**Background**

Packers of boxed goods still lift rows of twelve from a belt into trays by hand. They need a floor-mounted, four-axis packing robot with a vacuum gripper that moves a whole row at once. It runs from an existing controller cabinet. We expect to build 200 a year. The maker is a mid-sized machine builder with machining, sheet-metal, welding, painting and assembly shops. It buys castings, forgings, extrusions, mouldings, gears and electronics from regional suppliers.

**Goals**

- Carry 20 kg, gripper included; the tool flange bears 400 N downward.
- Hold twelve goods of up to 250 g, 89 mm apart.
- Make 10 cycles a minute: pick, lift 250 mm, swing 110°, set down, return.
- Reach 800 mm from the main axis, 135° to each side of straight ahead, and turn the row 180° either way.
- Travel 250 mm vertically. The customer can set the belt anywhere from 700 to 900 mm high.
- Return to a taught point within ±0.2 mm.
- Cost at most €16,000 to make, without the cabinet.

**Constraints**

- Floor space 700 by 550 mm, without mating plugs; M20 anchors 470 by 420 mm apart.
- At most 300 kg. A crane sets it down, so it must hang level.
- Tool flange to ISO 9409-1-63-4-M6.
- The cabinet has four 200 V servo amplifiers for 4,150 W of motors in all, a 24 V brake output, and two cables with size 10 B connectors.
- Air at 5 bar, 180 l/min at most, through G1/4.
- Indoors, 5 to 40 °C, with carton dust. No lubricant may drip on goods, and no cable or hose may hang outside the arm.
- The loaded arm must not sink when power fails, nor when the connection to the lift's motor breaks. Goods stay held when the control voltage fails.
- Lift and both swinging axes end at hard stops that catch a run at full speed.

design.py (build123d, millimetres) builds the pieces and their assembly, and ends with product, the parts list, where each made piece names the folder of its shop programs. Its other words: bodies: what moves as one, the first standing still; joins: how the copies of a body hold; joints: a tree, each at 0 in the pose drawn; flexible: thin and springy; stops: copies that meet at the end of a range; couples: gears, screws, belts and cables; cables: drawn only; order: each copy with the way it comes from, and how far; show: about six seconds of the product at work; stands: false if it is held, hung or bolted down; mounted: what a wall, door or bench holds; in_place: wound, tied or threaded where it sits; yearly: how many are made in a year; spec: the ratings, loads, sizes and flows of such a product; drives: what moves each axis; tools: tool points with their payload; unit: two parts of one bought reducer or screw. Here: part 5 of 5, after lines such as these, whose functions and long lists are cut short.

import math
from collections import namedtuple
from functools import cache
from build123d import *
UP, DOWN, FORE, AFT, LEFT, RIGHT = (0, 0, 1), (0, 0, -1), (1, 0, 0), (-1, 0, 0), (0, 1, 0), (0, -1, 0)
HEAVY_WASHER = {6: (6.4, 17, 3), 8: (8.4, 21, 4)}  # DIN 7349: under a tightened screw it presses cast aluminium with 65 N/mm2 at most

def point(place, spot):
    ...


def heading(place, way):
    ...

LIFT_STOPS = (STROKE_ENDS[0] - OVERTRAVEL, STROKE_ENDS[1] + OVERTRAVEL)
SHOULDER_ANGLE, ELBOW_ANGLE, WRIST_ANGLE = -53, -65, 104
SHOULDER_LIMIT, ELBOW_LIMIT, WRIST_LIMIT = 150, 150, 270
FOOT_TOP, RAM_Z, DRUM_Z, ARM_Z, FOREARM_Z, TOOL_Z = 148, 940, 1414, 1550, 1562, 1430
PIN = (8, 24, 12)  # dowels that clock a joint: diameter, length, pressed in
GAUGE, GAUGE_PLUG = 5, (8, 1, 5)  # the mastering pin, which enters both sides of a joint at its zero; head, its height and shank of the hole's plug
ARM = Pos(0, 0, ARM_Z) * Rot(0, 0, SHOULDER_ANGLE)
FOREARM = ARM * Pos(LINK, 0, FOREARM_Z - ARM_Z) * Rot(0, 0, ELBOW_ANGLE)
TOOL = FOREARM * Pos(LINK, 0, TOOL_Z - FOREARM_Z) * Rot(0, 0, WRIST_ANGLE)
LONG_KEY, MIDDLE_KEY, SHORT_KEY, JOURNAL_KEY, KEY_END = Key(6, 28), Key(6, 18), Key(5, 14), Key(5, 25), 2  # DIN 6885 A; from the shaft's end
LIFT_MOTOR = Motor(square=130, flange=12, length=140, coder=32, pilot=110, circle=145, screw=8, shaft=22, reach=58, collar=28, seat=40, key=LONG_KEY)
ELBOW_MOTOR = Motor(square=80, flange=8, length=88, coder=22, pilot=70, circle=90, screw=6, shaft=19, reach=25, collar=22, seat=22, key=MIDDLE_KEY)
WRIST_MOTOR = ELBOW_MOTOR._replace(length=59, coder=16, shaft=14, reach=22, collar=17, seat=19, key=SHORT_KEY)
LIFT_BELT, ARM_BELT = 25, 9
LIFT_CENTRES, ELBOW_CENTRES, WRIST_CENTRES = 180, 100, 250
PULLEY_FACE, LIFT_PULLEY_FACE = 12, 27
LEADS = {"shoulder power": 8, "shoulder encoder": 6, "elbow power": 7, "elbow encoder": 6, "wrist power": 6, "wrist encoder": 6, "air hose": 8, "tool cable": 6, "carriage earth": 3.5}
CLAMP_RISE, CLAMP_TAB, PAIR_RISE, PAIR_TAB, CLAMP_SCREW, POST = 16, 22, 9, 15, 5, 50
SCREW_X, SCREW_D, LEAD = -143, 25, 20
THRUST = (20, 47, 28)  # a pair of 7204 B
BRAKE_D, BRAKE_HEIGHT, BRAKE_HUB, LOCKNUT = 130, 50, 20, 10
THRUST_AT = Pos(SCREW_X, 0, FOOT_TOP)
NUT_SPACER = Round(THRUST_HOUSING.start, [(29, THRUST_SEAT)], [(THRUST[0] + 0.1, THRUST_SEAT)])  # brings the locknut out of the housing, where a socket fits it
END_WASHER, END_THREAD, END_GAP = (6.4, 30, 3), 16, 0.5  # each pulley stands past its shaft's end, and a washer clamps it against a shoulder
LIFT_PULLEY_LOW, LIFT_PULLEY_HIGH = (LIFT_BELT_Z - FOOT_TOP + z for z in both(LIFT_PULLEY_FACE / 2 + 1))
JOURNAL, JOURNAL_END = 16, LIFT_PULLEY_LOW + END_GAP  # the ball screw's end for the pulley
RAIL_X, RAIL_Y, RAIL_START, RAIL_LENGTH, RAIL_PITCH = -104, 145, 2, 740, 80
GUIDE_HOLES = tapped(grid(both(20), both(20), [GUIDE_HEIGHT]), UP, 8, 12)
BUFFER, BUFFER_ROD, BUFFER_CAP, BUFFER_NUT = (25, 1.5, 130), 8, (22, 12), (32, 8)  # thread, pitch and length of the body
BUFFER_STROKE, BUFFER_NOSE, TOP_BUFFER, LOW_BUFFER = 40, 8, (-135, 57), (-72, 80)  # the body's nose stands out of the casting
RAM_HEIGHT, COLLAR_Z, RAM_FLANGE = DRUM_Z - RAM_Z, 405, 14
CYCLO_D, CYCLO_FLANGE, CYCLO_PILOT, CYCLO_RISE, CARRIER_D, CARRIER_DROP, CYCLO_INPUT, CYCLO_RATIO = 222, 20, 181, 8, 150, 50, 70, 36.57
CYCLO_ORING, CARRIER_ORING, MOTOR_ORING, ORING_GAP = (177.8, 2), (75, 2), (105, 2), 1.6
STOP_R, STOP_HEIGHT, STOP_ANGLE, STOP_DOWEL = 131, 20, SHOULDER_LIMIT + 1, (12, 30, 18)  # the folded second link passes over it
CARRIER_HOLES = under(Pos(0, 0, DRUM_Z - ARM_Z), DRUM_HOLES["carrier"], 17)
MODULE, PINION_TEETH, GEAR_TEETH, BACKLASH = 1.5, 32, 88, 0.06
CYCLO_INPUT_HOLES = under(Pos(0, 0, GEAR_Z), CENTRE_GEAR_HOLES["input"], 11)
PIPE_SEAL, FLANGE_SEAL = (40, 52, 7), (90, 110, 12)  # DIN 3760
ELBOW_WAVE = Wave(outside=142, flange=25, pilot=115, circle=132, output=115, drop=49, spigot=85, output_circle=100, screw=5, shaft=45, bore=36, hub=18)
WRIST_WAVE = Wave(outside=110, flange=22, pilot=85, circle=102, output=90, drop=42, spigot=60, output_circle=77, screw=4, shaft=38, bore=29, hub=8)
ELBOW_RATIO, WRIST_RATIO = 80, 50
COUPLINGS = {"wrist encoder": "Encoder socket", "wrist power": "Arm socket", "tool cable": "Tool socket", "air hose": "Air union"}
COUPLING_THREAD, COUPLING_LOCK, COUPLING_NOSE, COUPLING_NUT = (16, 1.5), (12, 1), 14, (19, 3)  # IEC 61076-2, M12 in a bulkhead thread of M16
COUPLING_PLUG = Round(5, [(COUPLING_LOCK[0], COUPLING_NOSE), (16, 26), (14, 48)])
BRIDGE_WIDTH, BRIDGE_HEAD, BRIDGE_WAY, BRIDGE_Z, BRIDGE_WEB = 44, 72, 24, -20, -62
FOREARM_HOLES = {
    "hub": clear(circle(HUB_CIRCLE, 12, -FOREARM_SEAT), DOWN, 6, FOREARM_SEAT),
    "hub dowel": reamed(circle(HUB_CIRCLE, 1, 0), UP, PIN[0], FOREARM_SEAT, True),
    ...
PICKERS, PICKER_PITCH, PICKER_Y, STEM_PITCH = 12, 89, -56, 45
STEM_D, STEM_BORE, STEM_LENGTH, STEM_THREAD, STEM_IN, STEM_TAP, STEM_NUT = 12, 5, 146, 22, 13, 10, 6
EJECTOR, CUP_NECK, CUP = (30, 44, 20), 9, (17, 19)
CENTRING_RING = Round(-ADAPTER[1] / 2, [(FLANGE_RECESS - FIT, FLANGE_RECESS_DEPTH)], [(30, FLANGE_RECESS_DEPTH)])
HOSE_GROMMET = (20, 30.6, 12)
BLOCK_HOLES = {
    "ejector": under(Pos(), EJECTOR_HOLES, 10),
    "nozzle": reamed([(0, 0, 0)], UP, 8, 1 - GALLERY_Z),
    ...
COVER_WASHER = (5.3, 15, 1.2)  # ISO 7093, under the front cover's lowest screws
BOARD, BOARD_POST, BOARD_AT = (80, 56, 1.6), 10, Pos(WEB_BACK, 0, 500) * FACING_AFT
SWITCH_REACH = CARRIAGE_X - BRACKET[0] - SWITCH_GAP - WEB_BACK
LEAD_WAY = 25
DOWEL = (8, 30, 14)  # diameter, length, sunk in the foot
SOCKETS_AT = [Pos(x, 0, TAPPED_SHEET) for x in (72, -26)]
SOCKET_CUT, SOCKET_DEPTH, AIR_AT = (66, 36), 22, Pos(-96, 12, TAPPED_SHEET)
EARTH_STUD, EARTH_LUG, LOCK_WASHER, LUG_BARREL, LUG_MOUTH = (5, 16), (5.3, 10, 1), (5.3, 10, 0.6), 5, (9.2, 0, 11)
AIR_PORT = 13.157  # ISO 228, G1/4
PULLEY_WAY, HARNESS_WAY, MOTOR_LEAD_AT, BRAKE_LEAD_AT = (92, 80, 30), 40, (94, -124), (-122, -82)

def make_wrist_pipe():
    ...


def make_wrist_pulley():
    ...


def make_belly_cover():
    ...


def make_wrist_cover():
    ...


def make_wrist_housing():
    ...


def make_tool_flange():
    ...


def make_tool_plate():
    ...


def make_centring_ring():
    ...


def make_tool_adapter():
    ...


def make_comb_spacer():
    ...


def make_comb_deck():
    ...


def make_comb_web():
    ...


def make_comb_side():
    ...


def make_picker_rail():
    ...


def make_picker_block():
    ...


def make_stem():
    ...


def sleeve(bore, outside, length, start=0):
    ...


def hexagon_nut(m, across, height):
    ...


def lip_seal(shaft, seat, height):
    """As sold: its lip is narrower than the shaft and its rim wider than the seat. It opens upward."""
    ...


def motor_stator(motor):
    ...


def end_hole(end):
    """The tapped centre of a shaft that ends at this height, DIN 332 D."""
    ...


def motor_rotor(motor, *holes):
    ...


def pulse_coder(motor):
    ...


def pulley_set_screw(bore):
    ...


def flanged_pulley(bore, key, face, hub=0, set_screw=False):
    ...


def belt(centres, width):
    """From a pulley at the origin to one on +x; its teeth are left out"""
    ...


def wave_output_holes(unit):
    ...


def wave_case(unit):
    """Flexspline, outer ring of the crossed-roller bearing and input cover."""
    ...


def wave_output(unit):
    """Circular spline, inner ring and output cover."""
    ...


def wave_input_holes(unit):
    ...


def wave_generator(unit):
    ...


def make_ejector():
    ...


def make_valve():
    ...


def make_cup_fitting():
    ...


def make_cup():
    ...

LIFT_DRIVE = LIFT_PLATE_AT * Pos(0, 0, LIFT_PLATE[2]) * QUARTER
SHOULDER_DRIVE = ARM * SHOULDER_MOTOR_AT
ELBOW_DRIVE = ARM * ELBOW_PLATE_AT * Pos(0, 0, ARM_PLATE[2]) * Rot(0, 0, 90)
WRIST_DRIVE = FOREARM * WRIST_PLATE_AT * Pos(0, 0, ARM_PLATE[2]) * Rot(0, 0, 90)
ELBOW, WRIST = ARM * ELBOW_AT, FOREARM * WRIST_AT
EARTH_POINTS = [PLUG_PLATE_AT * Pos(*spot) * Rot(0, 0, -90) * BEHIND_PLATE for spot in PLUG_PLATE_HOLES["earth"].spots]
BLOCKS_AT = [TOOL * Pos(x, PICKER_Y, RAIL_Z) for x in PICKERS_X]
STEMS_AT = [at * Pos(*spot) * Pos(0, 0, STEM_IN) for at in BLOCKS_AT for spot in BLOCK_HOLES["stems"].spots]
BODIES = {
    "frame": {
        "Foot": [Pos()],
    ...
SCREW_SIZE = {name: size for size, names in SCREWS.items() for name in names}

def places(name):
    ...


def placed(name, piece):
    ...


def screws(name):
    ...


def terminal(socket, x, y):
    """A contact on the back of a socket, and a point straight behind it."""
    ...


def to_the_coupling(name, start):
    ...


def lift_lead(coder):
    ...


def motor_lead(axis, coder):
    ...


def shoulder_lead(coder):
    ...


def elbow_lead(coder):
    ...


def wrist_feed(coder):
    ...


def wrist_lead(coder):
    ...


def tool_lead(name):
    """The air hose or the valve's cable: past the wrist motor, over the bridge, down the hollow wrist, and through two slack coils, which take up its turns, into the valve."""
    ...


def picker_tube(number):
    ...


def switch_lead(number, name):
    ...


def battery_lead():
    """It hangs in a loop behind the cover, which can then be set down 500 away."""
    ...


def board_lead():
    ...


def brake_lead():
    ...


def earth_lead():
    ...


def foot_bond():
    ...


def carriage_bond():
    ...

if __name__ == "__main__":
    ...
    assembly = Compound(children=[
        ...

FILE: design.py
        *placed("Wrist stator", motor_stator(WRIST_MOTOR)),  # Wrist stator
        *placed("Wrist encoder", pulse_coder(WRIST_MOTOR)),  # Wrist encoder
        *screws("Wrist motor screw"),  # Wrist motor screw
        *placed("Wrist belt", belt(WRIST_CENTRES, ARM_BELT)),  # Wrist belt
        *placed("Wrist flexspline", wave_case(WRIST_WAVE)),  # Wrist flexspline
        *screws("Wrist unit screw"),  # Wrist unit screw
        *placed("Wrist housing", make_wrist_housing()),  # Wrist housing
        *screws("Wrist housing screw"),  # Wrist housing screw
        *placed("Flange seal", lip_seal(*FLANGE_SEAL)),  # Flange seal
        *placed("Wrist cover", make_wrist_cover()),  # Wrist cover
        *screws("Wrist cover screw"),  # Wrist cover screw
        *placed("Belly cover", make_belly_cover()),  # Belly cover
        *screws("Belly cover screw"),  # Belly cover screw
        *placed("Wrist wave generator", wave_generator(WRIST_WAVE)),  # Wrist wave generator
        *placed("Wrist pulley", make_wrist_pulley()),  # Wrist pulley
        *screws("Wrist pulley screw"),  # Wrist pulley screw

        *placed("Wrist rotor", motor_rotor(WRIST_MOTOR)),  # Wrist rotor
        *placed("Wrist motor pulley", flanged_pulley(WRIST_MOTOR.shaft, WRIST_MOTOR.key, PULLEY_FACE, set_screw=True)),  # Wrist motor pulley
        *placed("Tool flange", make_tool_flange()),  # Tool flange
        *placed("Wrist circular spline", wave_output(WRIST_WAVE)),  # Wrist circular spline
        *screws("Tool flange screw"),  # Tool flange screw
        *placed("Tool plate", make_tool_plate()),  # Tool plate
        *screws("Tool plate screw"),  # Tool plate screw
        *placed("Wrist pipe", make_wrist_pipe()),  # Wrist pipe
        *placed("Tool dowel", sleeve(0, 6, 16)),  # Tool dowel
        *placed("Centring ring", make_centring_ring()),  # Centring ring
        *placed("Hose grommet", sleeve(*HOSE_GROMMET, CENTRING_RING.start)),  # Hose grommet
        *placed("Tool adapter", make_tool_adapter()),  # Tool adapter
        *screws("Adapter screw"),  # Adapter screw
        *placed("Comb spacer", make_comb_spacer()),  # Comb spacer
        *screws("Spacer screw"),  # Spacer screw
        *placed("Comb deck", make_comb_deck()),  # Comb deck
        *screws("Deck screw"),  # Deck screw
        *placed("Valve", make_valve()),  # Valve
        *screws("Valve screw"),  # Valve screw
        *placed("Comb web", make_comb_web()),  # Comb web
        *placed("Comb side", make_comb_side()),  # Comb side
        *screws("Side screw"),  # Side screw
        *placed("Picker rail", make_picker_rail()),  # Picker rail
        *screws("Picker rail screw"),  # Picker rail screw
        *placed("Picker block", make_picker_block()),  # Picker block
        *screws("Gallery plug"),  # Gallery plug
        *placed("Ejector", make_ejector()),  # Ejector
        *screws("Ejector screw"),  # Ejector screw
        *placed("Stem", make_stem()),  # Stem
        *placed("Stem nut", hexagon_nut(STEM_D, 18, STEM_NUT)),  # Stem nut
        *placed("Cup fitting", make_cup_fitting()),  # Cup fitting
        *placed("Cup", make_cup()),  # Cup
    ])


def copies(*names):
    return [f"{name}-{k + 1}" for name in names for k in range(len(places(name)))]


def copies_of(body):
    owners = lambda name: [owner for owner, pieces in BODIES.items() for _ in pieces.get(name, [])]
    return [copy for name in BODIES[body] for copy, owner in zip(copies(name), owners(name)) if owner == body]


def put(what, way=None, travel=60):
    """A step of the order: all copies of a piece, one copy, a group, or a list of these."""
    names = [copy for name in ([what] if isinstance(what, str) else what) for copy in copies(name) or [name]]
    return {"put": names, "from": way, "travel": travel} if way else {"put": names}


def drive_in(name, *numbers, travel=None):
    """Steps for screws or keys, each along its own axis."""
    ways = {}
    for k, place in enumerate(places(name), 1):
        if k in numbers or not numbers:
            ways.setdefault(heading(place, UP), []).append(f"{name}-{k}")
    return [put(names, way, travel or SCREW_SIZE[name][2] + 25) for way, names in ways.items()]


def group(name, *steps):
    return {"group": name, "steps": list(steps)}


def made(material, finish, *names):
    return {name: {"folder": name.lower().replace(" ", "_"), "material": material, "finish": finish} for name in names}


def bought(name, grams, finish="steel", material="steel", threads=()):
    return {"bought": name, "grams": grams, "finish": finish, "material": material, **({"threads": list(threads)} if threads else {})}


def female(holes):
    return [{"male": False, "d": holes.d, "pitch": holes.pitch, "from": spot, "to": tuple(Vector(spot) - Vector(holes.out) * holes.depth)} for spot in holes.spots]


def thread(male, d, pitch, top, bottom):
    return [{"male": male, "d": d, "pitch": pitch, "from": [0, 0, top], "to": [0, 0, bottom]}]


def servo(axis, name, stator, rotor, encoder, threads=()):
    name = f"AC servo motor 200 V {name} 3000 rpm with absolute encoder, shaft seal and keyed plugs"
    return {f"{axis} stator": bought(name, stator, "black paint"), f"{axis} rotor": bought(name, rotor, threads=threads), f"{axis} encoder": bought(name, encoder, "#c8201c plastic", "PBT-GF30")}


def strain_wave(axis, unit, name, case, output, generator):
    name = f"hollow strain wave reducer {name} with crossed-roller bearing and seals"
    return {f"{axis} flexspline": bought(name, case), f"{axis} circular spline": bought(name, output, threads=female(wave_output_holes(unit))), f"{axis} wave generator": bought(name, generator, threads=female(wave_input_holes(unit)))}


def round_connector(name, kind):
    threads = thread(True, *COUPLING_THREAD, COUPLING_NOSE, 0) + thread(False, *COUPLING_LOCK, COUPLING_NOSE, COUPLING_PLUG.start - 2)
    return {
        f"{name} socket": bought(f"M12 bulkhead connector socket, {kind}", 25, "chrome", "brass", threads),
        f"{name} plug": bought(f"M12 cable connector plug, {kind}", 25, "chrome", "brass", thread(True, *COUPLING_LOCK, COUPLING_NOSE, COUPLING_PLUG.start)),
    }


def motor_parts(axis):
    return [f"{axis} stator", f"{axis} rotor", f"{axis} encoder"]


def wave_parts(axis):
    return [f"{axis} flexspline", f"{axis} circular spline", f"{axis} wave generator"]


def hinge(name, on, moves, place, limit=0, drawn=0):
    return {"name": name, "type": "hinge", "on": on, "moves": moves, "at": tuple(place.position), "axis": UP, **({"range": [-limit - drawn, limit - drawn]} if limit else {})}


def cable(name, d, through, finish="black rubber"):
    return {"name": name, "d": d, "finish": finish, "through": through}


def harness(name, *rest):
    return cable(name, LEADS[name], *rest)


YELLOW, GREY, BRIGHT = "#f9d41c paint", "#b3bdcb paint", "aluminium"
SCREW_FINISH = dict.fromkeys(["Side screw", "Picker rail screw", "Spacer screw", "Front cover screw", "Box lid screw"], "zinc steel") | {"Lashing screw": YELLOW}
GUIDE, BALL_SCREW = f"linear guide size 30, rail {RAIL_LENGTH} long with two preloaded blocks", "ball screw 25 x 20 with flange nut, wipers and machined ends"
CYCLO = "hollow cycloidal reducer size 27, 36.57:1, 265 N m, with main bearings and seal"
BRAKE, THRUST_PAIR = "spring-applied brake 16 N m 24 V 30 W", "sealed angular contact bearing pair 7204 B"
TOOL_NEAR, TOOL_FAR = heading(TOOL, RIGHT), heading(TOOL, LEFT)

product = {
    "name": "Four-axis packing robot on a lifting column, with a vacuum comb",
    "yearly": 200,
    "pieces": {
        **made("cast iron", GREY, "Foot"),
        **made("cast iron", YELLOW, "Column"),
        **made("aluminium A356", YELLOW, "Ram", "First link", "Second link"),
        **made("aluminium A356", BRIGHT, "Carriage"),
        **made("steel DC01", YELLOW, "Front cover", "Cover top", "Cover ledge", "Cover lip", "Hood", "Rear cover"),
        **made("steel DC01", GREY, "Belt hatch", "Floor guard"),
        **made("steel DC01", "zinc steel", "Box lid", "Wrist bridge", "Coupling bracket"),
        **made("mild steel S235", GREY, "Connector plate"),
        **made("mild steel S235", "zinc steel", "Lift motor plate", "Arm motor plate", "Harness bracket", "Top lid"),
        **made("mild steel S235", "blackened steel", "Shoulder stop", "Shoulder pipe", "Elbow pipe", "Wrist pipe"),
        **made("structural steel S355", "blackened steel", "Stop finger", "Elbow bumper", "Lifting lug"),
        **made("rubber NBR", "black rubber", "Finger pad"),  # 90 Shore A
        **made("steel C45", "blackened steel", "Thrust housing", "Thrust cap", "Bearing spacer", "Nut spacer", "Top housing", "Tool flange", "Tool plate", "Centring ring"),
        **made("steel C45", YELLOW, "Elbow hub"),
        **made("alloy steel 42CrMo4", "steel", "Centre gear", "Pinion"),
        **made("aluminium 6061-T6", YELLOW, "Drum", "Elbow ring", "Wrist housing"),
        **made("aluminium 5052-H32", YELLOW, "Shoulder cover", "Elbow cover", "Wrist cover", "Belly cover"),
        **made("aluminium 6061-T6", BRIGHT, "Nut bracket", "Drip tray", "Elbow pulley", "Wrist pulley", "Tool adapter", "Comb spacer", "Comb deck", "Comb web", "Comb side", "Picker rail"),
        "Picker block": {"folder": "picker_block", "material": "aluminium 6061-T6", "finish": BRIGHT, "threads": female(BLOCK_HOLES["stems"])},
        "Stem": {"folder": "stem", "material": "aluminium 7075-T6", "finish": BRIGHT, "threads": thread(True, STEM_D, 1, 0, -STEM_THREAD)},
        **made("felt", "dark grey felt", "Wiper"),
        **made("FR4", "green plastic", "Junction board"),
        **{name: {"bought": f"{standard} M{m}x{length}", "finish": SCREW_FINISH.get(name, "blackened steel")} for name, (standard, m, length) in SCREW_SIZE.items()},
        **servo("Lift", "2 kW 6.4 N m", 7000, 2600, 400, female(end_hole(-LIFT_MOTOR.reach))),
        **servo("Shoulder", "1 kW 3.2 N m", 4400, 1700, 400),
        **servo("Elbow", "750 W 2.4 N m, short shaft,", 1800, 650, 150),
        **servo("Wrist", "400 W 1.3 N m, flat type, short shaft,", 1100, 380, 120),
        **strain_wave("Elbow", ELBOW_WAVE, "size 32, 80:1", 1200, 1400, 500),
        **strain_wave("Wrist", WRIST_WAVE, "size 25, 50:1", 750, 900, 350),
        "Reducer case": bought(CYCLO, 3600),
        "Reducer carrier": bought(CYCLO, 4500, threads=female(CARRIER_HOLES)),
        "Reducer input": bought(CYCLO, 450, threads=female(CYCLO_INPUT_HOLES)),
        **{f"{name} O-ring": {"bought": "ORING {}x{}".format(*size), "material": "rubber NBR"} for name, size in (("Reducer", CYCLO_ORING), ("Carrier", CARRIER_ORING), ("Motor", MOTOR_ORING))},
        "Pipe seal": bought("lip seal DIN 3760 {}x{}x{}".format(*PIPE_SEAL), 12, "black rubber", "rubber NBR"),
        "Flange seal": bought("lip seal DIN 3760 {}x{}x{}".format(*FLANGE_SEAL), 45, "black rubber", "rubber NBR"),
        "Rail": bought(GUIDE, 3200),
        "Guide block": bought(GUIDE, 900, threads=female(GUIDE_HOLES)),
        "Ball screw": bought(BALL_SCREW, 2800, threads=thread(True, THRUST[0], 1, NUT_SPACER.start + 3, LIFT_PULLEY_HIGH) + female(end_hole(JOURNAL_END))),
        "Ball nut": bought(BALL_SCREW, 450),
        "Locknut": bought("self-locking bearing nut M20 x 1", 25, threads=thread(False, THRUST[0], 1, LOCKNUT, 0)),
        "Thrust bearing outer ring": bought(THRUST_PAIR, 140),
        "Thrust bearing inner ring": bought(THRUST_PAIR, 80),
        "Top bearing outer ring": {"bought": "BEARING 6003"},
        "Top bearing inner ring": {"bought": "BEARING 6003"},
        "Brake magnet": bought(BRAKE, 2300, "zinc steel"),
        "Brake disc": bought(BRAKE, 400),
        "Screw pulley": bought("timing pulley HTD 40-5M-25, bore 16 with keyway", 200, BRIGHT, "aluminium"),
        "Lift motor pulley": bought("timing pulley HTD 40-5M-25, with hub, bore 22 with keyway", 210, BRIGHT, "aluminium"),
        "Elbow motor pulley": bought("timing pulley HTD 40-5M-9, bore 19 with keyway", 105, BRIGHT, "aluminium", female(pulley_set_screw(ELBOW_MOTOR.shaft))),
        "Wrist motor pulley": bought("timing pulley HTD 40-5M-9, bore 14 with keyway", 105, BRIGHT, "aluminium", female(pulley_set_screw(WRIST_MOTOR.shaft))),
        "Lift belt": bought("timing belt HTD 560-5M-25", 45, "black rubber", "rubber CR"),
        "Elbow belt": bought("timing belt HTD 400-5M-9", 15, "black rubber", "rubber CR"),
        "Wrist belt": bought("timing belt HTD 700-5M-9", 25, "black rubber", "rubber CR"),
        "Long key": bought("parallel key DIN 6885 A {0}x{0}x{1}".format(*LONG_KEY), 8),
        "Middle key": bought("parallel key DIN 6885 A {0}x{0}x{1}".format(*MIDDLE_KEY), 5),
        "Short key": bought("parallel key DIN 6885 A {0}x{0}x{1}".format(*SHORT_KEY), 2.5),
        "Journal key": bought("parallel key DIN 6885 A {0}x{0}x{1}".format(*JOURNAL_KEY), 5),
        "End washer": bought("shaft end washer {} x {} x {}".format(*END_WASHER), 16, "zinc steel"),
        "V-ring": bought(f"V-ring seal VA {SCREW_D}", 2, "black rubber", "rubber NBR"),
        "Circlip": bought("circlip DIN 471 17x1", 1, "blackened steel", "spring steel") | {"flexible": True},
        "Column dowel": {"bought": "ISO2338 {}x{}".format(*DOWEL)},
        "Shoulder stop dowel": {"bought": "ISO2338 {}x{}".format(*STOP_DOWEL)},
        **{f"{name} dowel": {"bought": "ISO2338 {}x{}".format(*PIN)} for name in ("Jack", "Bracket", "Ram", "Drum", "Ring", "Hub")},
        "Tool dowel": {"bought": "ISO2338 6x16"},
        "Lift plate washer": {"bought": "ISO7089 M8"},
        "Front cover washer": bought("large washer ISO 7093 {} x {} x {}".format(*COVER_WASHER), 1.4, "zinc steel"),
        "Carriage washer": bought("heavy washer DIN 7349 {} x {} x {}".format(*HEAVY_WASHER[8]), 9, "zinc steel"),
        "Second link washer": bought("heavy washer DIN 7349 {} x {} x {}".format(*HEAVY_WASHER[6]), 4.6, "zinc steel"),
        "Elbow plate washer": {"bought": "ISO7089 M5"},
        "Wrist plate washer": {"bought": "ISO7089 M5"},
        "Stem nut": {"bought": "ISO4035 M12x1"},
        "Air inlet nut": {"bought": "ISO4035 M16x1"},
        "Earth stud": {"bought": "STUD M{}x{}".format(*EARTH_STUD)},
        "Earth lug": bought("tinned ring cable lug DIN 46234 5-6, angled", 1.5, "zinc steel", "copper"),
        "Earth washer": bought("serrated lock washer DIN 6798 A 5.3", 0.3, "zinc steel", "spring steel"),
        "Earth nut": {"bought": "ISO4032 M5"},
        "Battery box nut": {"bought": "ISO10511 M3"},
        "Battery clamp nut": {"bought": "ISO4032 M5"},
        "Grease nipple": bought("flush grease nipple DIN 3405 A M10 x 1", 5, "zinc steel", threads=thread(True, 10, 1, 0, -6)),
        "Gauge plug": bought(f"push-in blanking plug for a hole of {GAUGE}", 0.2, "#f9d41c rubber", "rubber EPDM"),
        "Buffer": bought("adjustable hydraulic shock absorber M25 x 1.5 with cap, stroke 40, 120 J", 380, "blackened steel", threads=thread(True, *BUFFER[:2], BUFFER_NOSE, BUFFER_NOSE - BUFFER[2])),
        "Buffer nut": bought("lock nut M25 x 1.5", 25, "blackened steel", threads=thread(False, *BUFFER[:2], BUFFER_NUT[1], 0)),
        "Overtravel switch": bought("inductive proximity sensor M12 x 1 with lock nut, 4 mm on all metals, 24 V 10 mA, normally closed", 30, "chrome", "brass", thread(True, 12, 1, 0, 1 - SWITCH_REACH)),
        "Cable clamp": bought("rubber-lined cable clamp DIN 3016, 21", 18, "zinc steel"),
        "Arm cable clamp": bought("rubber-lined cable clamp DIN 3016, 19", 17, "zinc steel"),
        "Small cable clamp": bought("rubber-lined cable clamp DIN 3016, 15", 15, "zinc steel"),
        "Battery lead clamp": bought("rubber-lined stand-off cable clamp for a lead of 4", 9, "zinc steel"),
        "Pair clamp": bought("rubber-lined twin cable clamp for leads of 8 and 6", 12, "zinc steel"),
        **round_connector("Arm", "S-coded, 3 poles and earth, 630 V 12 A"),
        **round_connector("Encoder", "A-coded, 8 poles, screened, 30 V 2 A"),
        **round_connector("Tool", "B-coded, 5 poles, 60 V 4 A"),
        "Air union": bought("bulkhead push-in union for 8 mm hose, M16 x 1.5", 35, "chrome", "brass", thread(True, *COUPLING_THREAD, COUPLING_NOSE, 0)),
        "Coupling nut": bought("flat lock nut M16 x 1.5", 3, "chrome", "brass", thread(False, *COUPLING_THREAD, COUPLING_NUT[1], 0)),
        "Clamp post": bought("hexagon spacer M5 x 50, male and female", 21, "zinc steel", threads=thread(True, 5, 0.8, 0, -6) + thread(False, 5, 0.8, POST, POST - 10)),
        "Board post": bought("hexagon spacer M3 x 10, male and female", 2, "brass", "brass", thread(True, 3, 0.5, 0, -6) + thread(False, 3, 0.5, BOARD_POST, BOARD_POST - 6)),
        "Power socket": bought("keyed bulkhead connector size 10 B with cap, modular: 3 poles of 40 A, 16 of 16 A and earth, 400 V", 260, "light grey paint", "aluminium"),
        "Signal socket": bought("keyed bulkhead connector size 10 B with cap, 42 poles, 250 V 10 A", 240, "light grey paint", "aluminium"),
        "Air inlet": bought("bulkhead push-in fitting G1/4 to 8 mm", 40, "chrome", "brass", thread(False, AIR_PORT, 1.337, 16, 5) + thread(True, 16, 1, 0, -SOCKET_DEPTH)),
        "Battery box": bought("panel battery case with front lid and four D cells, 6 V", 650, "black plastic", "ABS"),
        "Hood cap": bought("blanking grommet 60", 18, "black rubber", "rubber EPDM"),
        "Harness grommet": bought(f"push-in grommet for a hole of {HARNESS_WAY}", 7, "black rubber", "rubber EPDM"),
        "Lead grommet": bought(f"push-in grommet for a hole of {LEAD_WAY}", 4, "black rubber", "rubber EPDM"),
        "Hose grommet": bought("sleeve grommet for a hole of 30", 4, "black rubber", "rubber EPDM"),
        "Bridge grommet": bought(f"open grommet for a hole of {BRIDGE_WAY}", 2, "black rubber", "rubber EPDM"),
        "Valve": bought("bistable 3/2 double-solenoid valve 24 V 2 W on a manifold with 12 outlets and pressure switch", 380, "dark grey plastic", "aluminium"),
        "Ejector": bought("vacuum ejector, nozzle 0.5, 13 l/min at 5 bar, with silencer, sealed 8 mm spigot and 4 mm push-in inlet", 55, "black paint", "aluminium"),
        "Cup fitting": bought("bellows suction cup 17 with M6 fitting", 5, "blackened steel", "aluminium", thread(True, 6, 1, 6, 0)),
        "Cup": bought("bellows suction cup 17 with M6 fitting", 3, "#d5243a rubber", "silicone"),
    },
    "bodies": {body: copies_of(body) for body in BODIES},
    # Every screw of the drives and links goes in with medium threadlocker; stems, cup fittings and plugs with thread sealant.
    "joins": [
        ["Cover top-1", "Front cover-1", "weld"],  # TIG, stitched
        ["Cover lip-1", "Front cover-1", "weld"],
        *[[ledge, "Cover top-1", "weld"] for ledge in copies("Cover ledge")],
        ["Wiper-1", "Cover top-1", "glue"],
        ["Wiper-2", "Hood-1", "glue"],
        ["Hood cap-1", "Hood-1", "snap"],
        *[[pin, "Foot-1", "press"] for pin in copies("Column dowel", "Jack dowel")],
        *[[pin, "Nut bracket-1", "press"] for pin in copies("Bracket dowel")],
        *[[pin, "Drum-1", "press"] for pin in copies("Drum dowel", "Shoulder stop dowel")],
        ["Ram dowel-1", "Carriage-1", "press"],
        ["Ring dowel-1", "Elbow ring-1", "press"],
        ["Hub dowel-1", "Elbow hub-1", "press"],
        *[[copy, holder, "press"] for copy, holder in zip(copies("Gauge plug"), ("First link-1", "Second link-1", "Second link-1"))],
        ["V-ring-1", "Ball screw-1", "press"],
        *[[stud, "Connector plate-1", "press"] for stud in copies("Earth stud")],
        ["Bridge grommet-1", "Wrist bridge-1", "snap"],
        ["Tool dowel-1", "Tool adapter-1", "press"],
        ["Top bearing inner ring-1", "Ball screw-1", "press"],
        ["Circlip-1", "Ball screw-1", "snap"],
        ["Shoulder pipe-1", "Drum-1", "glue"],  # retaining compound, which also seals
        ["Elbow pipe-1", "Elbow hub-1", "glue"],
        ["Wrist pipe-1", "Tool flange-1", "glue"],
        *[[copy, holder, "press"] for copy, holder in zip(copies("Harness grommet", "Lead grommet"), ("Foot-1", "Foot-1", "Foot-1", "Column-1"))],
        ["Hose grommet-1", "Centring ring-1", "press"],
        ["Pipe seal-1", "First link-1", "press"],
        ["Flange seal-1", "Wrist housing-1", "press"],
    ],
    "joints": [
        {"name": "lift", "type": "slide", "on": "frame", "moves": "slide", "at": (0, 0, RAM_Z), "axis": UP, "range": LIFT_STOPS},  # buffer to buffer; the controller keeps to the stroke
        hinge("shoulder", "slide", "first link", ARM, SHOULDER_LIMIT, SHOULDER_ANGLE),
        hinge("elbow", "first link", "second link", ELBOW, ELBOW_LIMIT, ELBOW_ANGLE),
        hinge("wrist", "second link", "comb", WRIST, WRIST_LIMIT, WRIST_ANGLE),
        hinge("lift screw", "frame", "lift screw", THRUST_AT),
        hinge("lift rotor", "frame", "lift rotor", LIFT_DRIVE),
        hinge("shoulder input", "first link", "shoulder input", ARM),
        hinge("shoulder rotor", "first link", "shoulder rotor", SHOULDER_DRIVE),
        hinge("elbow input", "first link", "elbow input", ELBOW),
        hinge("elbow rotor", "first link", "elbow rotor", ELBOW_DRIVE),
        hinge("wrist input", "second link", "wrist input", WRIST),
        hinge("wrist rotor", "second link", "wrist rotor", WRIST_DRIVE),
    ],
    # Shoulder and elbow meet their stops just past the controller's range; the wrist has only the controller's limit.
    # The lift is mastered where its lower switch trips, each other axis with the gauge pin through its plugged hole.
    "stops": [
        {"joint": "lift", "at": LIFT_STOPS[0], "between": ["Carriage-1", "Buffer-1"]},
        {"joint": "lift", "at": LIFT_STOPS[1], "between": ["Nut bracket-1", "Buffer-3"]},
    ],
    "couples": [
        {"follows": "lift screw", "drive": "lift", "ratio": -360 / LEAD, "between": ["Ball screw-1", "Ball nut-1"], "unit": True},
        {"follows": "lift rotor", "drive": "lift screw", "between": ["Lift motor pulley-1", "Screw pulley-1"], "belt": "Lift belt-1"},
        {"follows": "shoulder input", "drive": "shoulder", "ratio": -CYCLO_RATIO, "between": ["Reducer input-1", "Reducer carrier-1"], "unit": True},
        {"follows": "shoulder rotor", "drive": "shoulder input", "ratio": -GEAR_TEETH / PINION_TEETH, "between": ["Pinion-1", "Centre gear-1"]},
        {"follows": "elbow input", "drive": "elbow", "ratio": ELBOW_RATIO + 1, "between": ["Elbow wave generator-1", "Elbow circular spline-1"], "unit": True},
        {"follows": "elbow rotor", "drive": "elbow input", "between": ["Elbow motor pulley-1", "Elbow pulley-1"], "belt": "Elbow belt-1"},
        {"follows": "wrist input", "drive": "wrist", "ratio": WRIST_RATIO + 1, "between": ["Wrist wave generator-1", "Wrist circular spline-1"], "unit": True},
        {"follows": "wrist rotor", "drive": "wrist input", "between": ["Wrist motor pulley-1", "Wrist pulley-1"], "belt": "Wrist belt-1"},
    ],
    # Motor and gearing give these at 3000 rpm; the lift's peak is held to what its belt bears, the others' torques to what their reducers bear.
    # Rotor and screw take two thirds of the lift's accelerating force, so the shoulder's bearing sees 630 of its 980 N m, and 810 under the brake.
    # A run into the buffers at full speed gives it 780 N m; with the brake on as well, 1370 of the 1960 that it bears for a moment, and the belt 3300 N.
    "drives": [
        {"joint": "lift", "by": ["Lift stator-1", "Lift rotor-1"], "rated": 1700, "peak": 3500, "speed": 1000, "brake": True},
        {"joint": "shoulder", "by": ["Shoulder stator-1", "Shoulder rotor-1"], "rated": 250, "peak": 660, "speed": 178},
        {"joint": "elbow", "by": ["Elbow stator-1", "Elbow rotor-1"], "rated": 118, "peak": 300, "speed": 222},
        {"joint": "wrist", "by": ["Wrist stator-1", "Wrist rotor-1"], "rated": 39, "peak": 98, "speed": 352},
    ],
    # The payload includes the comb, 14 kg. A picker's two cups give 28 N: twice what a piece of 250 g asks at 2 g sideways.
    "tools": [{"on": "Tool plate-1", "at": tuple(TOOL.position), "payload_kg": 20}],
    # Amplifiers, contactors and stop buttons are in the controller's cabinet; its two cables plug into the sockets on the foot.
    # 200 V three-phase from one amplifier an axis, through the power socket and a four-core cable to each motor (rated / peak current):
    #   lift 11 / 33 A on 2.5 mm2, shoulder 6 / 16 A on 1.5 mm2, elbow 4.4 / 13 A on 1 mm2, wrist 2.6 / 8 A on 0.75 mm2.
    # 24 V, 1.3 A from the brake output, through the power socket and the brake cable to the lift brake.
    # 5 V, 0.3 A each from the axis board, through the signal socket and an encoder cable to each pulse coder, with its serial line.
    # 6 V, under 1 mA from the battery, through the junction board's fuse and diode to the signal socket, and on in the encoder cables.
    # 24 V, 0.2 A from the input and output unit, through the signal socket: by the junction board to both overtravel switches,
    #   and by the tool cable to the valve and its pressure switch.
    # Earth: from the power socket to a stud on the connector plate, and from two more to foot and carriage; each link has it by its motor's fourth core,
    #   each cover by its screws on bare lands.
    # Air at 5 bar, 160 l/min: inlet, hose, valve, twelve tubes, twelve ejectors. The valve stays as it is set when its 24 V fail,
    #   so the cups vent through the silencers only on a release pulse; the pressure switch halts the robot as the supply sinks below 4 bar.
    # A stop button or an overtravel switch drops both contactors: the amplifiers lose their supply, their relays short
    #   each motor through its dynamic brake resistors, and the lift's brake closes.
    # All leads from the bracket onward are robot cables for bending and torsion.
    "cables": [
        cable("lift power", 10, lift_lead(0)),
        cable("lift encoder", 6, lift_lead(1)),
        *[harness(motor_lead(axis, coder), lead(coder)) for axis, lead in (("shoulder", shoulder_lead), ("elbow", elbow_lead), ("wrist", wrist_feed), ("wrist", wrist_lead)) for coder in (0, 1)],
        *[harness("air hose", way, "#1c62b8 plastic") for way in (to_the_coupling("air hose", terminal(AIR_AT, 0, 0)), tool_lead("air hose"))],
        *[harness("tool cable", way) for way in (to_the_coupling("tool cable", terminal(SOCKETS_AT[1], -22, 8)), tool_lead("tool cable"))],
        cable("brake", 5, brake_lead()),
        cable("earth", 4, earth_lead(), "#9ac421 plastic"),
        cable("foot earth", 4, foot_bond(), "#9ac421 plastic"),
        harness("carriage earth", carriage_bond(), "#9ac421 plastic"),
        cable("battery", 4, battery_lead()),
        cable("upper overtravel", 4, switch_lead(0, "upper switch")),
        cable("lower overtravel", 4, switch_lead(1, "lower switch")),
        cable("junction board", 6, board_lead()),
        *[cable(f"air tube {k + 1}", 4, picker_tube(k), "#e9e3b4 plastic") for k in range(PICKERS)],
    ],
    "order": [
        # Foot, ball screw and lift motor
        put("Foot"),
        put(["Column dowel", "Jack dowel", "Buffer-1", "Buffer-2", "Harness grommet", "Lead grommet-1", "Lead grommet-2"], UP, 140),
        put(["Buffer nut-1", "Buffer nut-2", "Earth lug-4"], UP, 80),
        put("Earth washer-4", UP),
        *drive_in("Bonding screw", 1),
        group(
            "screw",
            put(["Ball screw", "Ball nut"]),
            put("V-ring", DOWN, 160),
            *drive_in("Middle key", 1, travel=20),
            put("Nut bracket", UP, 160),
            *drive_in("Ball nut screw"),
            put("Bracket dowel", FORE),
        ),
        put("Thrust housing", UP),
        *drive_in("Thrust housing screw"),
        put(["Thrust bearing outer ring", "Thrust bearing inner ring"], UP),
        put("Thrust cap", UP),
        *drive_in("Thrust cap screw"),
        put("Bearing spacer", UP),
        put(["Brake magnet", "Brake disc"], UP),
        put("Drip tray", UP),
        *drive_in("Brake screw"),
        put("@screw", UP, 170),
        put("Nut spacer", DOWN, 160),
        put("Locknut", DOWN, 160),
        *drive_in("Journal key", travel=20),
        put("Screw pulley", DOWN, 140),
        put("End washer-1", DOWN, 110),
        *drive_in("End screw", 1),
        group(
            "lift motor",
            put(motor_parts("Lift")),
            *drive_in("Long key", 1, travel=20),
            put("Lift motor pulley", DOWN),
            put("End washer-2", DOWN),
            *drive_in("End screw", 2),
            put("Lift motor plate", DOWN, 80),
            *drive_in("Lift motor screw"),
        ),
        put("@lift motor", UP, 80),
        put("Lift belt") | {"in_place": "threaded"},  # endless, laid over both pulleys with the motor slid inward
        *drive_in("Jack screw"),
        put("Lift plate washer", UP),
        *drive_in("Lift plate screw"),
        put("Floor guard", DOWN),
        *drive_in("Floor guard screw"),
        # Column, carriage and ram
        group(
            "column",
            put("Column"),
            {"put": ["Lead grommet-3"], "path": [[0, 0, 25], [-60, 0, 0]]},
            put("Rail", FORE),
            *drive_in("Rail screw"),
            put("Harness bracket", FORE),
            *drive_in("Harness bracket screw"),
            put(["Guide block-1", "Guide block-2"], UP, 450),
            put(["Guide block-3", "Guide block-4"], UP, 150),
            put(["Buffer-3", "Buffer-4"], UP, 90),
            put(["Buffer nut-3", "Buffer nut-4", "Lifting lug"], UP, 120),
            *drive_in("Lifting lug screw"),
            put(["Overtravel switch", "Board post"], AFT, 100),
            put("Junction board", AFT),
            *drive_in("Board screw"),
        ),
        {"put": ["@column"], "path": [[0, 0, 60], [-220, 0, 0]]},
        *drive_in("Column screw"),
        put("Top housing", UP),
        put(["Top bearing outer ring", "Top bearing inner ring"], UP),
        put("Circlip", UP),
        put("Top lid", UP),
        *drive_in("Top housing screw"),
        put("Carriage", FORE, 250),
        put("Carriage washer", FORE, 160),
        *drive_in("Guide screw"),
        *drive_in("Nut bracket screw"),
        *drive_in("Clamp post", 1, 2, travel=20),
        *drive_in("Cable clamp", travel=20),
        *drive_in("Clamp screw", 1, 2, 3),
        put("Earth lug-5", FORE, 160),
        put("Earth washer-5", FORE, 160),
        *drive_in("Bonding screw", 2),
        put("Ram dowel", UP),
        put("Ram", UP),
        *drive_in("Ram screw", travel=RAM_HEIGHT + 20),
        # Shoulder and first link
        group(
            "reducer",
            put(["Reducer case", "Reducer carrier", "Reducer input"]),
            put("Reducer O-ring", UP, 30),
            put("Carrier O-ring", DOWN, 30),
            put("Centre gear", UP),
            *drive_in("Centre gear screw"),
        ),
        group(
            "drum",
            put("Drum"),
            put("Shoulder pipe", UP, 80),
            put("Drum dowel", DOWN),
            put(["Shoulder stop dowel", "Grease nipple"], FORE),
            put("Shoulder stop", FORE),
            *drive_in("Shoulder stop screw"),
        ),
        group("shoulder motor", put(motor_parts("Shoulder")), *drive_in("Long key", 2, travel=20), put("Pinion", DOWN), *drive_in("Pinion set screw")),
        group("elbow unit", put(wave_parts("Elbow")), put("Elbow pulley", UP), *drive_in("Elbow pulley screw")),
        group("elbow ring", put("Elbow ring"), put("Ring dowel", UP)),
        group("elbow hub", put("Elbow hub"), put("Elbow pipe", UP), put("Hub dowel", DOWN)),
        group(
            "elbow motor",
            put(motor_parts("Elbow")),
            put("Arm motor plate-1", DOWN),
            *drive_in("Elbow motor screw"),
            *drive_in("Middle key", 2, travel=20),
            put("Elbow motor pulley", DOWN),
            *drive_in("Pulley set screw", 1),
        ),
        group(
            "first link",
            put("First link"),
            put("Pipe seal", DOWN),
            *drive_in("Lashing screw"),
            put("@reducer", DOWN),
            *drive_in("Reducer screw"),
            put("@drum", DOWN, 130),
            *drive_in("Carrier screw"),
            *drive_in("Grease plug"),
            put("Stop finger", DOWN),
            *drive_in("Stop finger screw"),
            *drive_in("Finger pad", travel=20),
            *drive_in("Finger pad screw"),
            put("Elbow bumper", heading(ARM, FORE)),
            *drive_in("Bumper screw"),
            put(["Clamp post-3", "Clamp post-4", "Motor O-ring"], UP, 210),
            put("@shoulder motor", UP, 230),
            *drive_in("Shoulder motor screw", travel=180),
            put("Coupling bracket", UP, 190),
            *drive_in("Coupling bracket screw", travel=190),
            put("@elbow unit", DOWN, 80),
            *drive_in("Elbow unit screw"),
            put("@elbow ring", DOWN, 80),
            *drive_in("Elbow ring screw"),
            put("@elbow hub", DOWN, 120),
            *drive_in("Elbow hub screw"),
            put("@elbow motor", UP, 160),
            put("Elbow belt") | {"in_place": "threaded"},  # endless: round the hollow pulley's hub, under the motor's shaft, then up onto both pulleys with the motor slid inward
            put(["Elbow plate washer", "Clamp post-5"], UP, 140),
            *drive_in("Elbow plate screw", travel=150),
        ),
        put("@first link", UP),
        *[put(copy, DOWN) for copy in copies("Drum screw")],
        # Second link and wrist
        group("wrist unit", put(wave_parts("Wrist")), put("Wrist pulley", UP), *drive_in("Wrist pulley screw")),
        group("tool flange", put("Tool flange"), put("Wrist pipe", UP)),
        group("bridge", put("Wrist bridge"), put("Bridge grommet", UP, 20)),
        group(
            "wrist",
            put("Wrist housing"),
            put("Flange seal", DOWN),
            put("@wrist unit", UP),
            *drive_in("Wrist unit screw"),
            put("@tool flange", DOWN, 130),
            *drive_in("Tool flange screw"),
            put("Tool plate", DOWN),
            *drive_in("Tool plate screw"),
        ),
        group(
            "wrist motor",
            put(motor_parts("Wrist")),
            put("Arm motor plate-2", UP),
            *drive_in("Wrist motor screw"),
            *drive_in("Short key", travel=20),
            put("Wrist motor pulley", UP),
            *drive_in("Pulley set screw", 2),
        ),
        group(
            "second link",
            put("Second link"),
            put("Clamp post-6", DOWN, 130),
            put("@wrist", DOWN, 130),
            *drive_in("Wrist housing screw"),
            put("@wrist motor", DOWN, 130),
            put("Wrist belt") | {"in_place": "threaded"},  # endless: over the motor's shaft and flange, then onto the plain pulley with the motor slid inward
            put("Wrist plate washer", DOWN, 100),
            *drive_in("Wrist plate screw", travel=110),
            put("@bridge", UP, 120),
            *drive_in("Bridge screw", travel=120),
        ),
        put("@second link", DOWN, 40),
        *[{"put": [copy], "path": [[0, 0, -20], heading(FOREARM, (-x / 4, -y / 4, 0)), [0, 0, -100]]} for copy, (x, y, _) in zip(copies("Second link washer"), FOREARM_HOLES["hub"].spots)],
        *drive_in("Second link screw", travel=140),
        # Mastering, harness clamps, connectors and covers
        *drive_in("Gauge plug", travel=20),
        put(["Arm cable clamp", "Pair clamp", "Small cable clamp-1"], UP, 160),
        put("Small cable clamp-2", DOWN, 80),
        *drive_in("Clamp screw", *range(4, 9), travel=160),
        *[{"put": copies(*names), "path": [heading(ARM, (0, way, 0)), [0, 0, 50]]} for names, way in ((COUPLINGS.values(), -25), (["Coupling nut"], 25), (["Arm plug", "Encoder plug", "Tool plug"], 15))],
        put(["Shoulder cover", "Elbow cover", "Wrist cover"], UP, 25),
        put("Belly cover", DOWN, 25),
        *[step for name in ("Shoulder", "Elbow", "Wrist", "Belly") for step in drive_in(f"{name} cover screw")],
        group(
            "connectors",
            put("Connector plate"),
            put(["Earth stud", "Power socket", "Signal socket", "Air inlet"], AFT),
            *drive_in("Socket screw"),
            *[put(copies(name)[: len(EARTH_POINTS)], FORE) for name in ("Earth lug", "Earth washer")],
            put(["Earth nut", "Air inlet nut"], FORE),
        ),
        put("@connectors", AFT),
        *drive_in("Connector plate screw"),
        put("Box lid", UP, 40),
        *drive_in("Box lid screw"),
        put("Belt hatch", FORE),
        *drive_in("Hatch screw"),
        group(
            "rear cover",
            put("Rear cover"),
            put("Battery box", AFT, 80),
            *drive_in("Battery box screw"),
            *drive_in("Battery clamp screw"),
            put("Battery lead clamp", FORE),
            put(["Battery box nut", "Battery clamp nut"], FORE, 80),
        ),
        put("@rear cover", AFT, 100),
        *drive_in("Rear cover screw"),
        group("hood", put("Hood"), put("Wiper-2", DOWN, 160), put("Hood cap", UP, 20)),
        put("@hood", AFT, 300),
        *drive_in("Hood screw"),
        group("cover top", put("Cover top"), put("Cover ledge", DOWN)),
        group("front cover", put("Front cover"), put("@cover top", UP), put("Cover lip", DOWN), put("Wiper-1", AFT, 240)),
        put("@front cover", FORE, 330),
        *drive_in("Front cover washer", travel=20),
        *drive_in("Front cover screw"),
        *drive_in("Tongue screw"),
        # Comb
        put("Centring ring", DOWN),
        put("Hose grommet", DOWN),
        group("adapter", put("Tool adapter"), put("Tool dowel", UP), put("Comb spacer", DOWN), *drive_in("Spacer screw")),
        put("@adapter", DOWN),
        *drive_in("Adapter screw"),
        put("Comb deck", DOWN),
        *drive_in("Deck screw"),
        put("Valve", DOWN),
        *drive_in("Valve screw"),
        group(
            "pickers",
            put("Picker rail"),
            put("Ejector", UP),
            put("Picker block", DOWN),
            *drive_in("Ejector screw"),
            *drive_in("Gallery plug"),
            *[step for k in range(1, 2 * PICKERS + 1) for step in (
                group(f"stem {k}", put(f"Stem-{k}"), put(f"Stem nut-{k}", UP, 20), put([f"Cup fitting-{k}", f"Cup-{k}"], DOWN, 20)),
                put(f"@stem {k}", DOWN, 20),
            )],
        ),
        put("Comb side-2", TOOL_FAR, 20),
        put("Comb web", TOOL_NEAR, 200),
        *drive_in("Side screw", *range(11, 21)),
        put("@pickers", DOWN),
        *drive_in("Picker rail screw", *range(12, 23)),
        put("Comb side-1", TOOL_NEAR, 20),
        *drive_in("Side screw", *range(1, 11)),
        *drive_in("Picker rail screw", *range(1, 12)),
    ],
    "show": [
        {"move": {"lift": -270}, "seconds": 0.8},
        {"move": {"lift": 0}, "seconds": 0.8},
        {"move": {"shoulder": 110, "elbow": 45, "wrist": -4}, "seconds": 1.5},
        {"move": {"lift": -220}, "seconds": 0.7},
        {"move": {"lift": 0}, "seconds": 0.7},
        {"move": {"shoulder": 30, "elbow": 110, "wrist": -110}, "seconds": 1.2},
        {"move": {"shoulder": 0, "elbow": 0, "wrist": 0}, "seconds": 1.2},
    ],
    "stands": False,
    "mounted": ["Foot-1"],
    "spec": {
        "grams": 233000,
        "volts": 200,
        "watts": 4150,
        "mates": [["Tool plate-1", "PCD 63"]],
        "flows": [{"of": "air", "bar": 0.8, "in": point(STEMS_AT[0], (0, 0, -STEM_LENGTH - CUP_NECK)), "out": point(BLOCKS_AT[0], (0, 0, 0)), "bore": 3}],  # from a cup to its ejector; the pressure is that far below the air's
        "loads": [{"on": "Tool plate-1", "newtons": 400, "way": DOWN, "at": tuple(TOOL.position)}],  # the payload, as the lift brakes at 1 g
    },
}
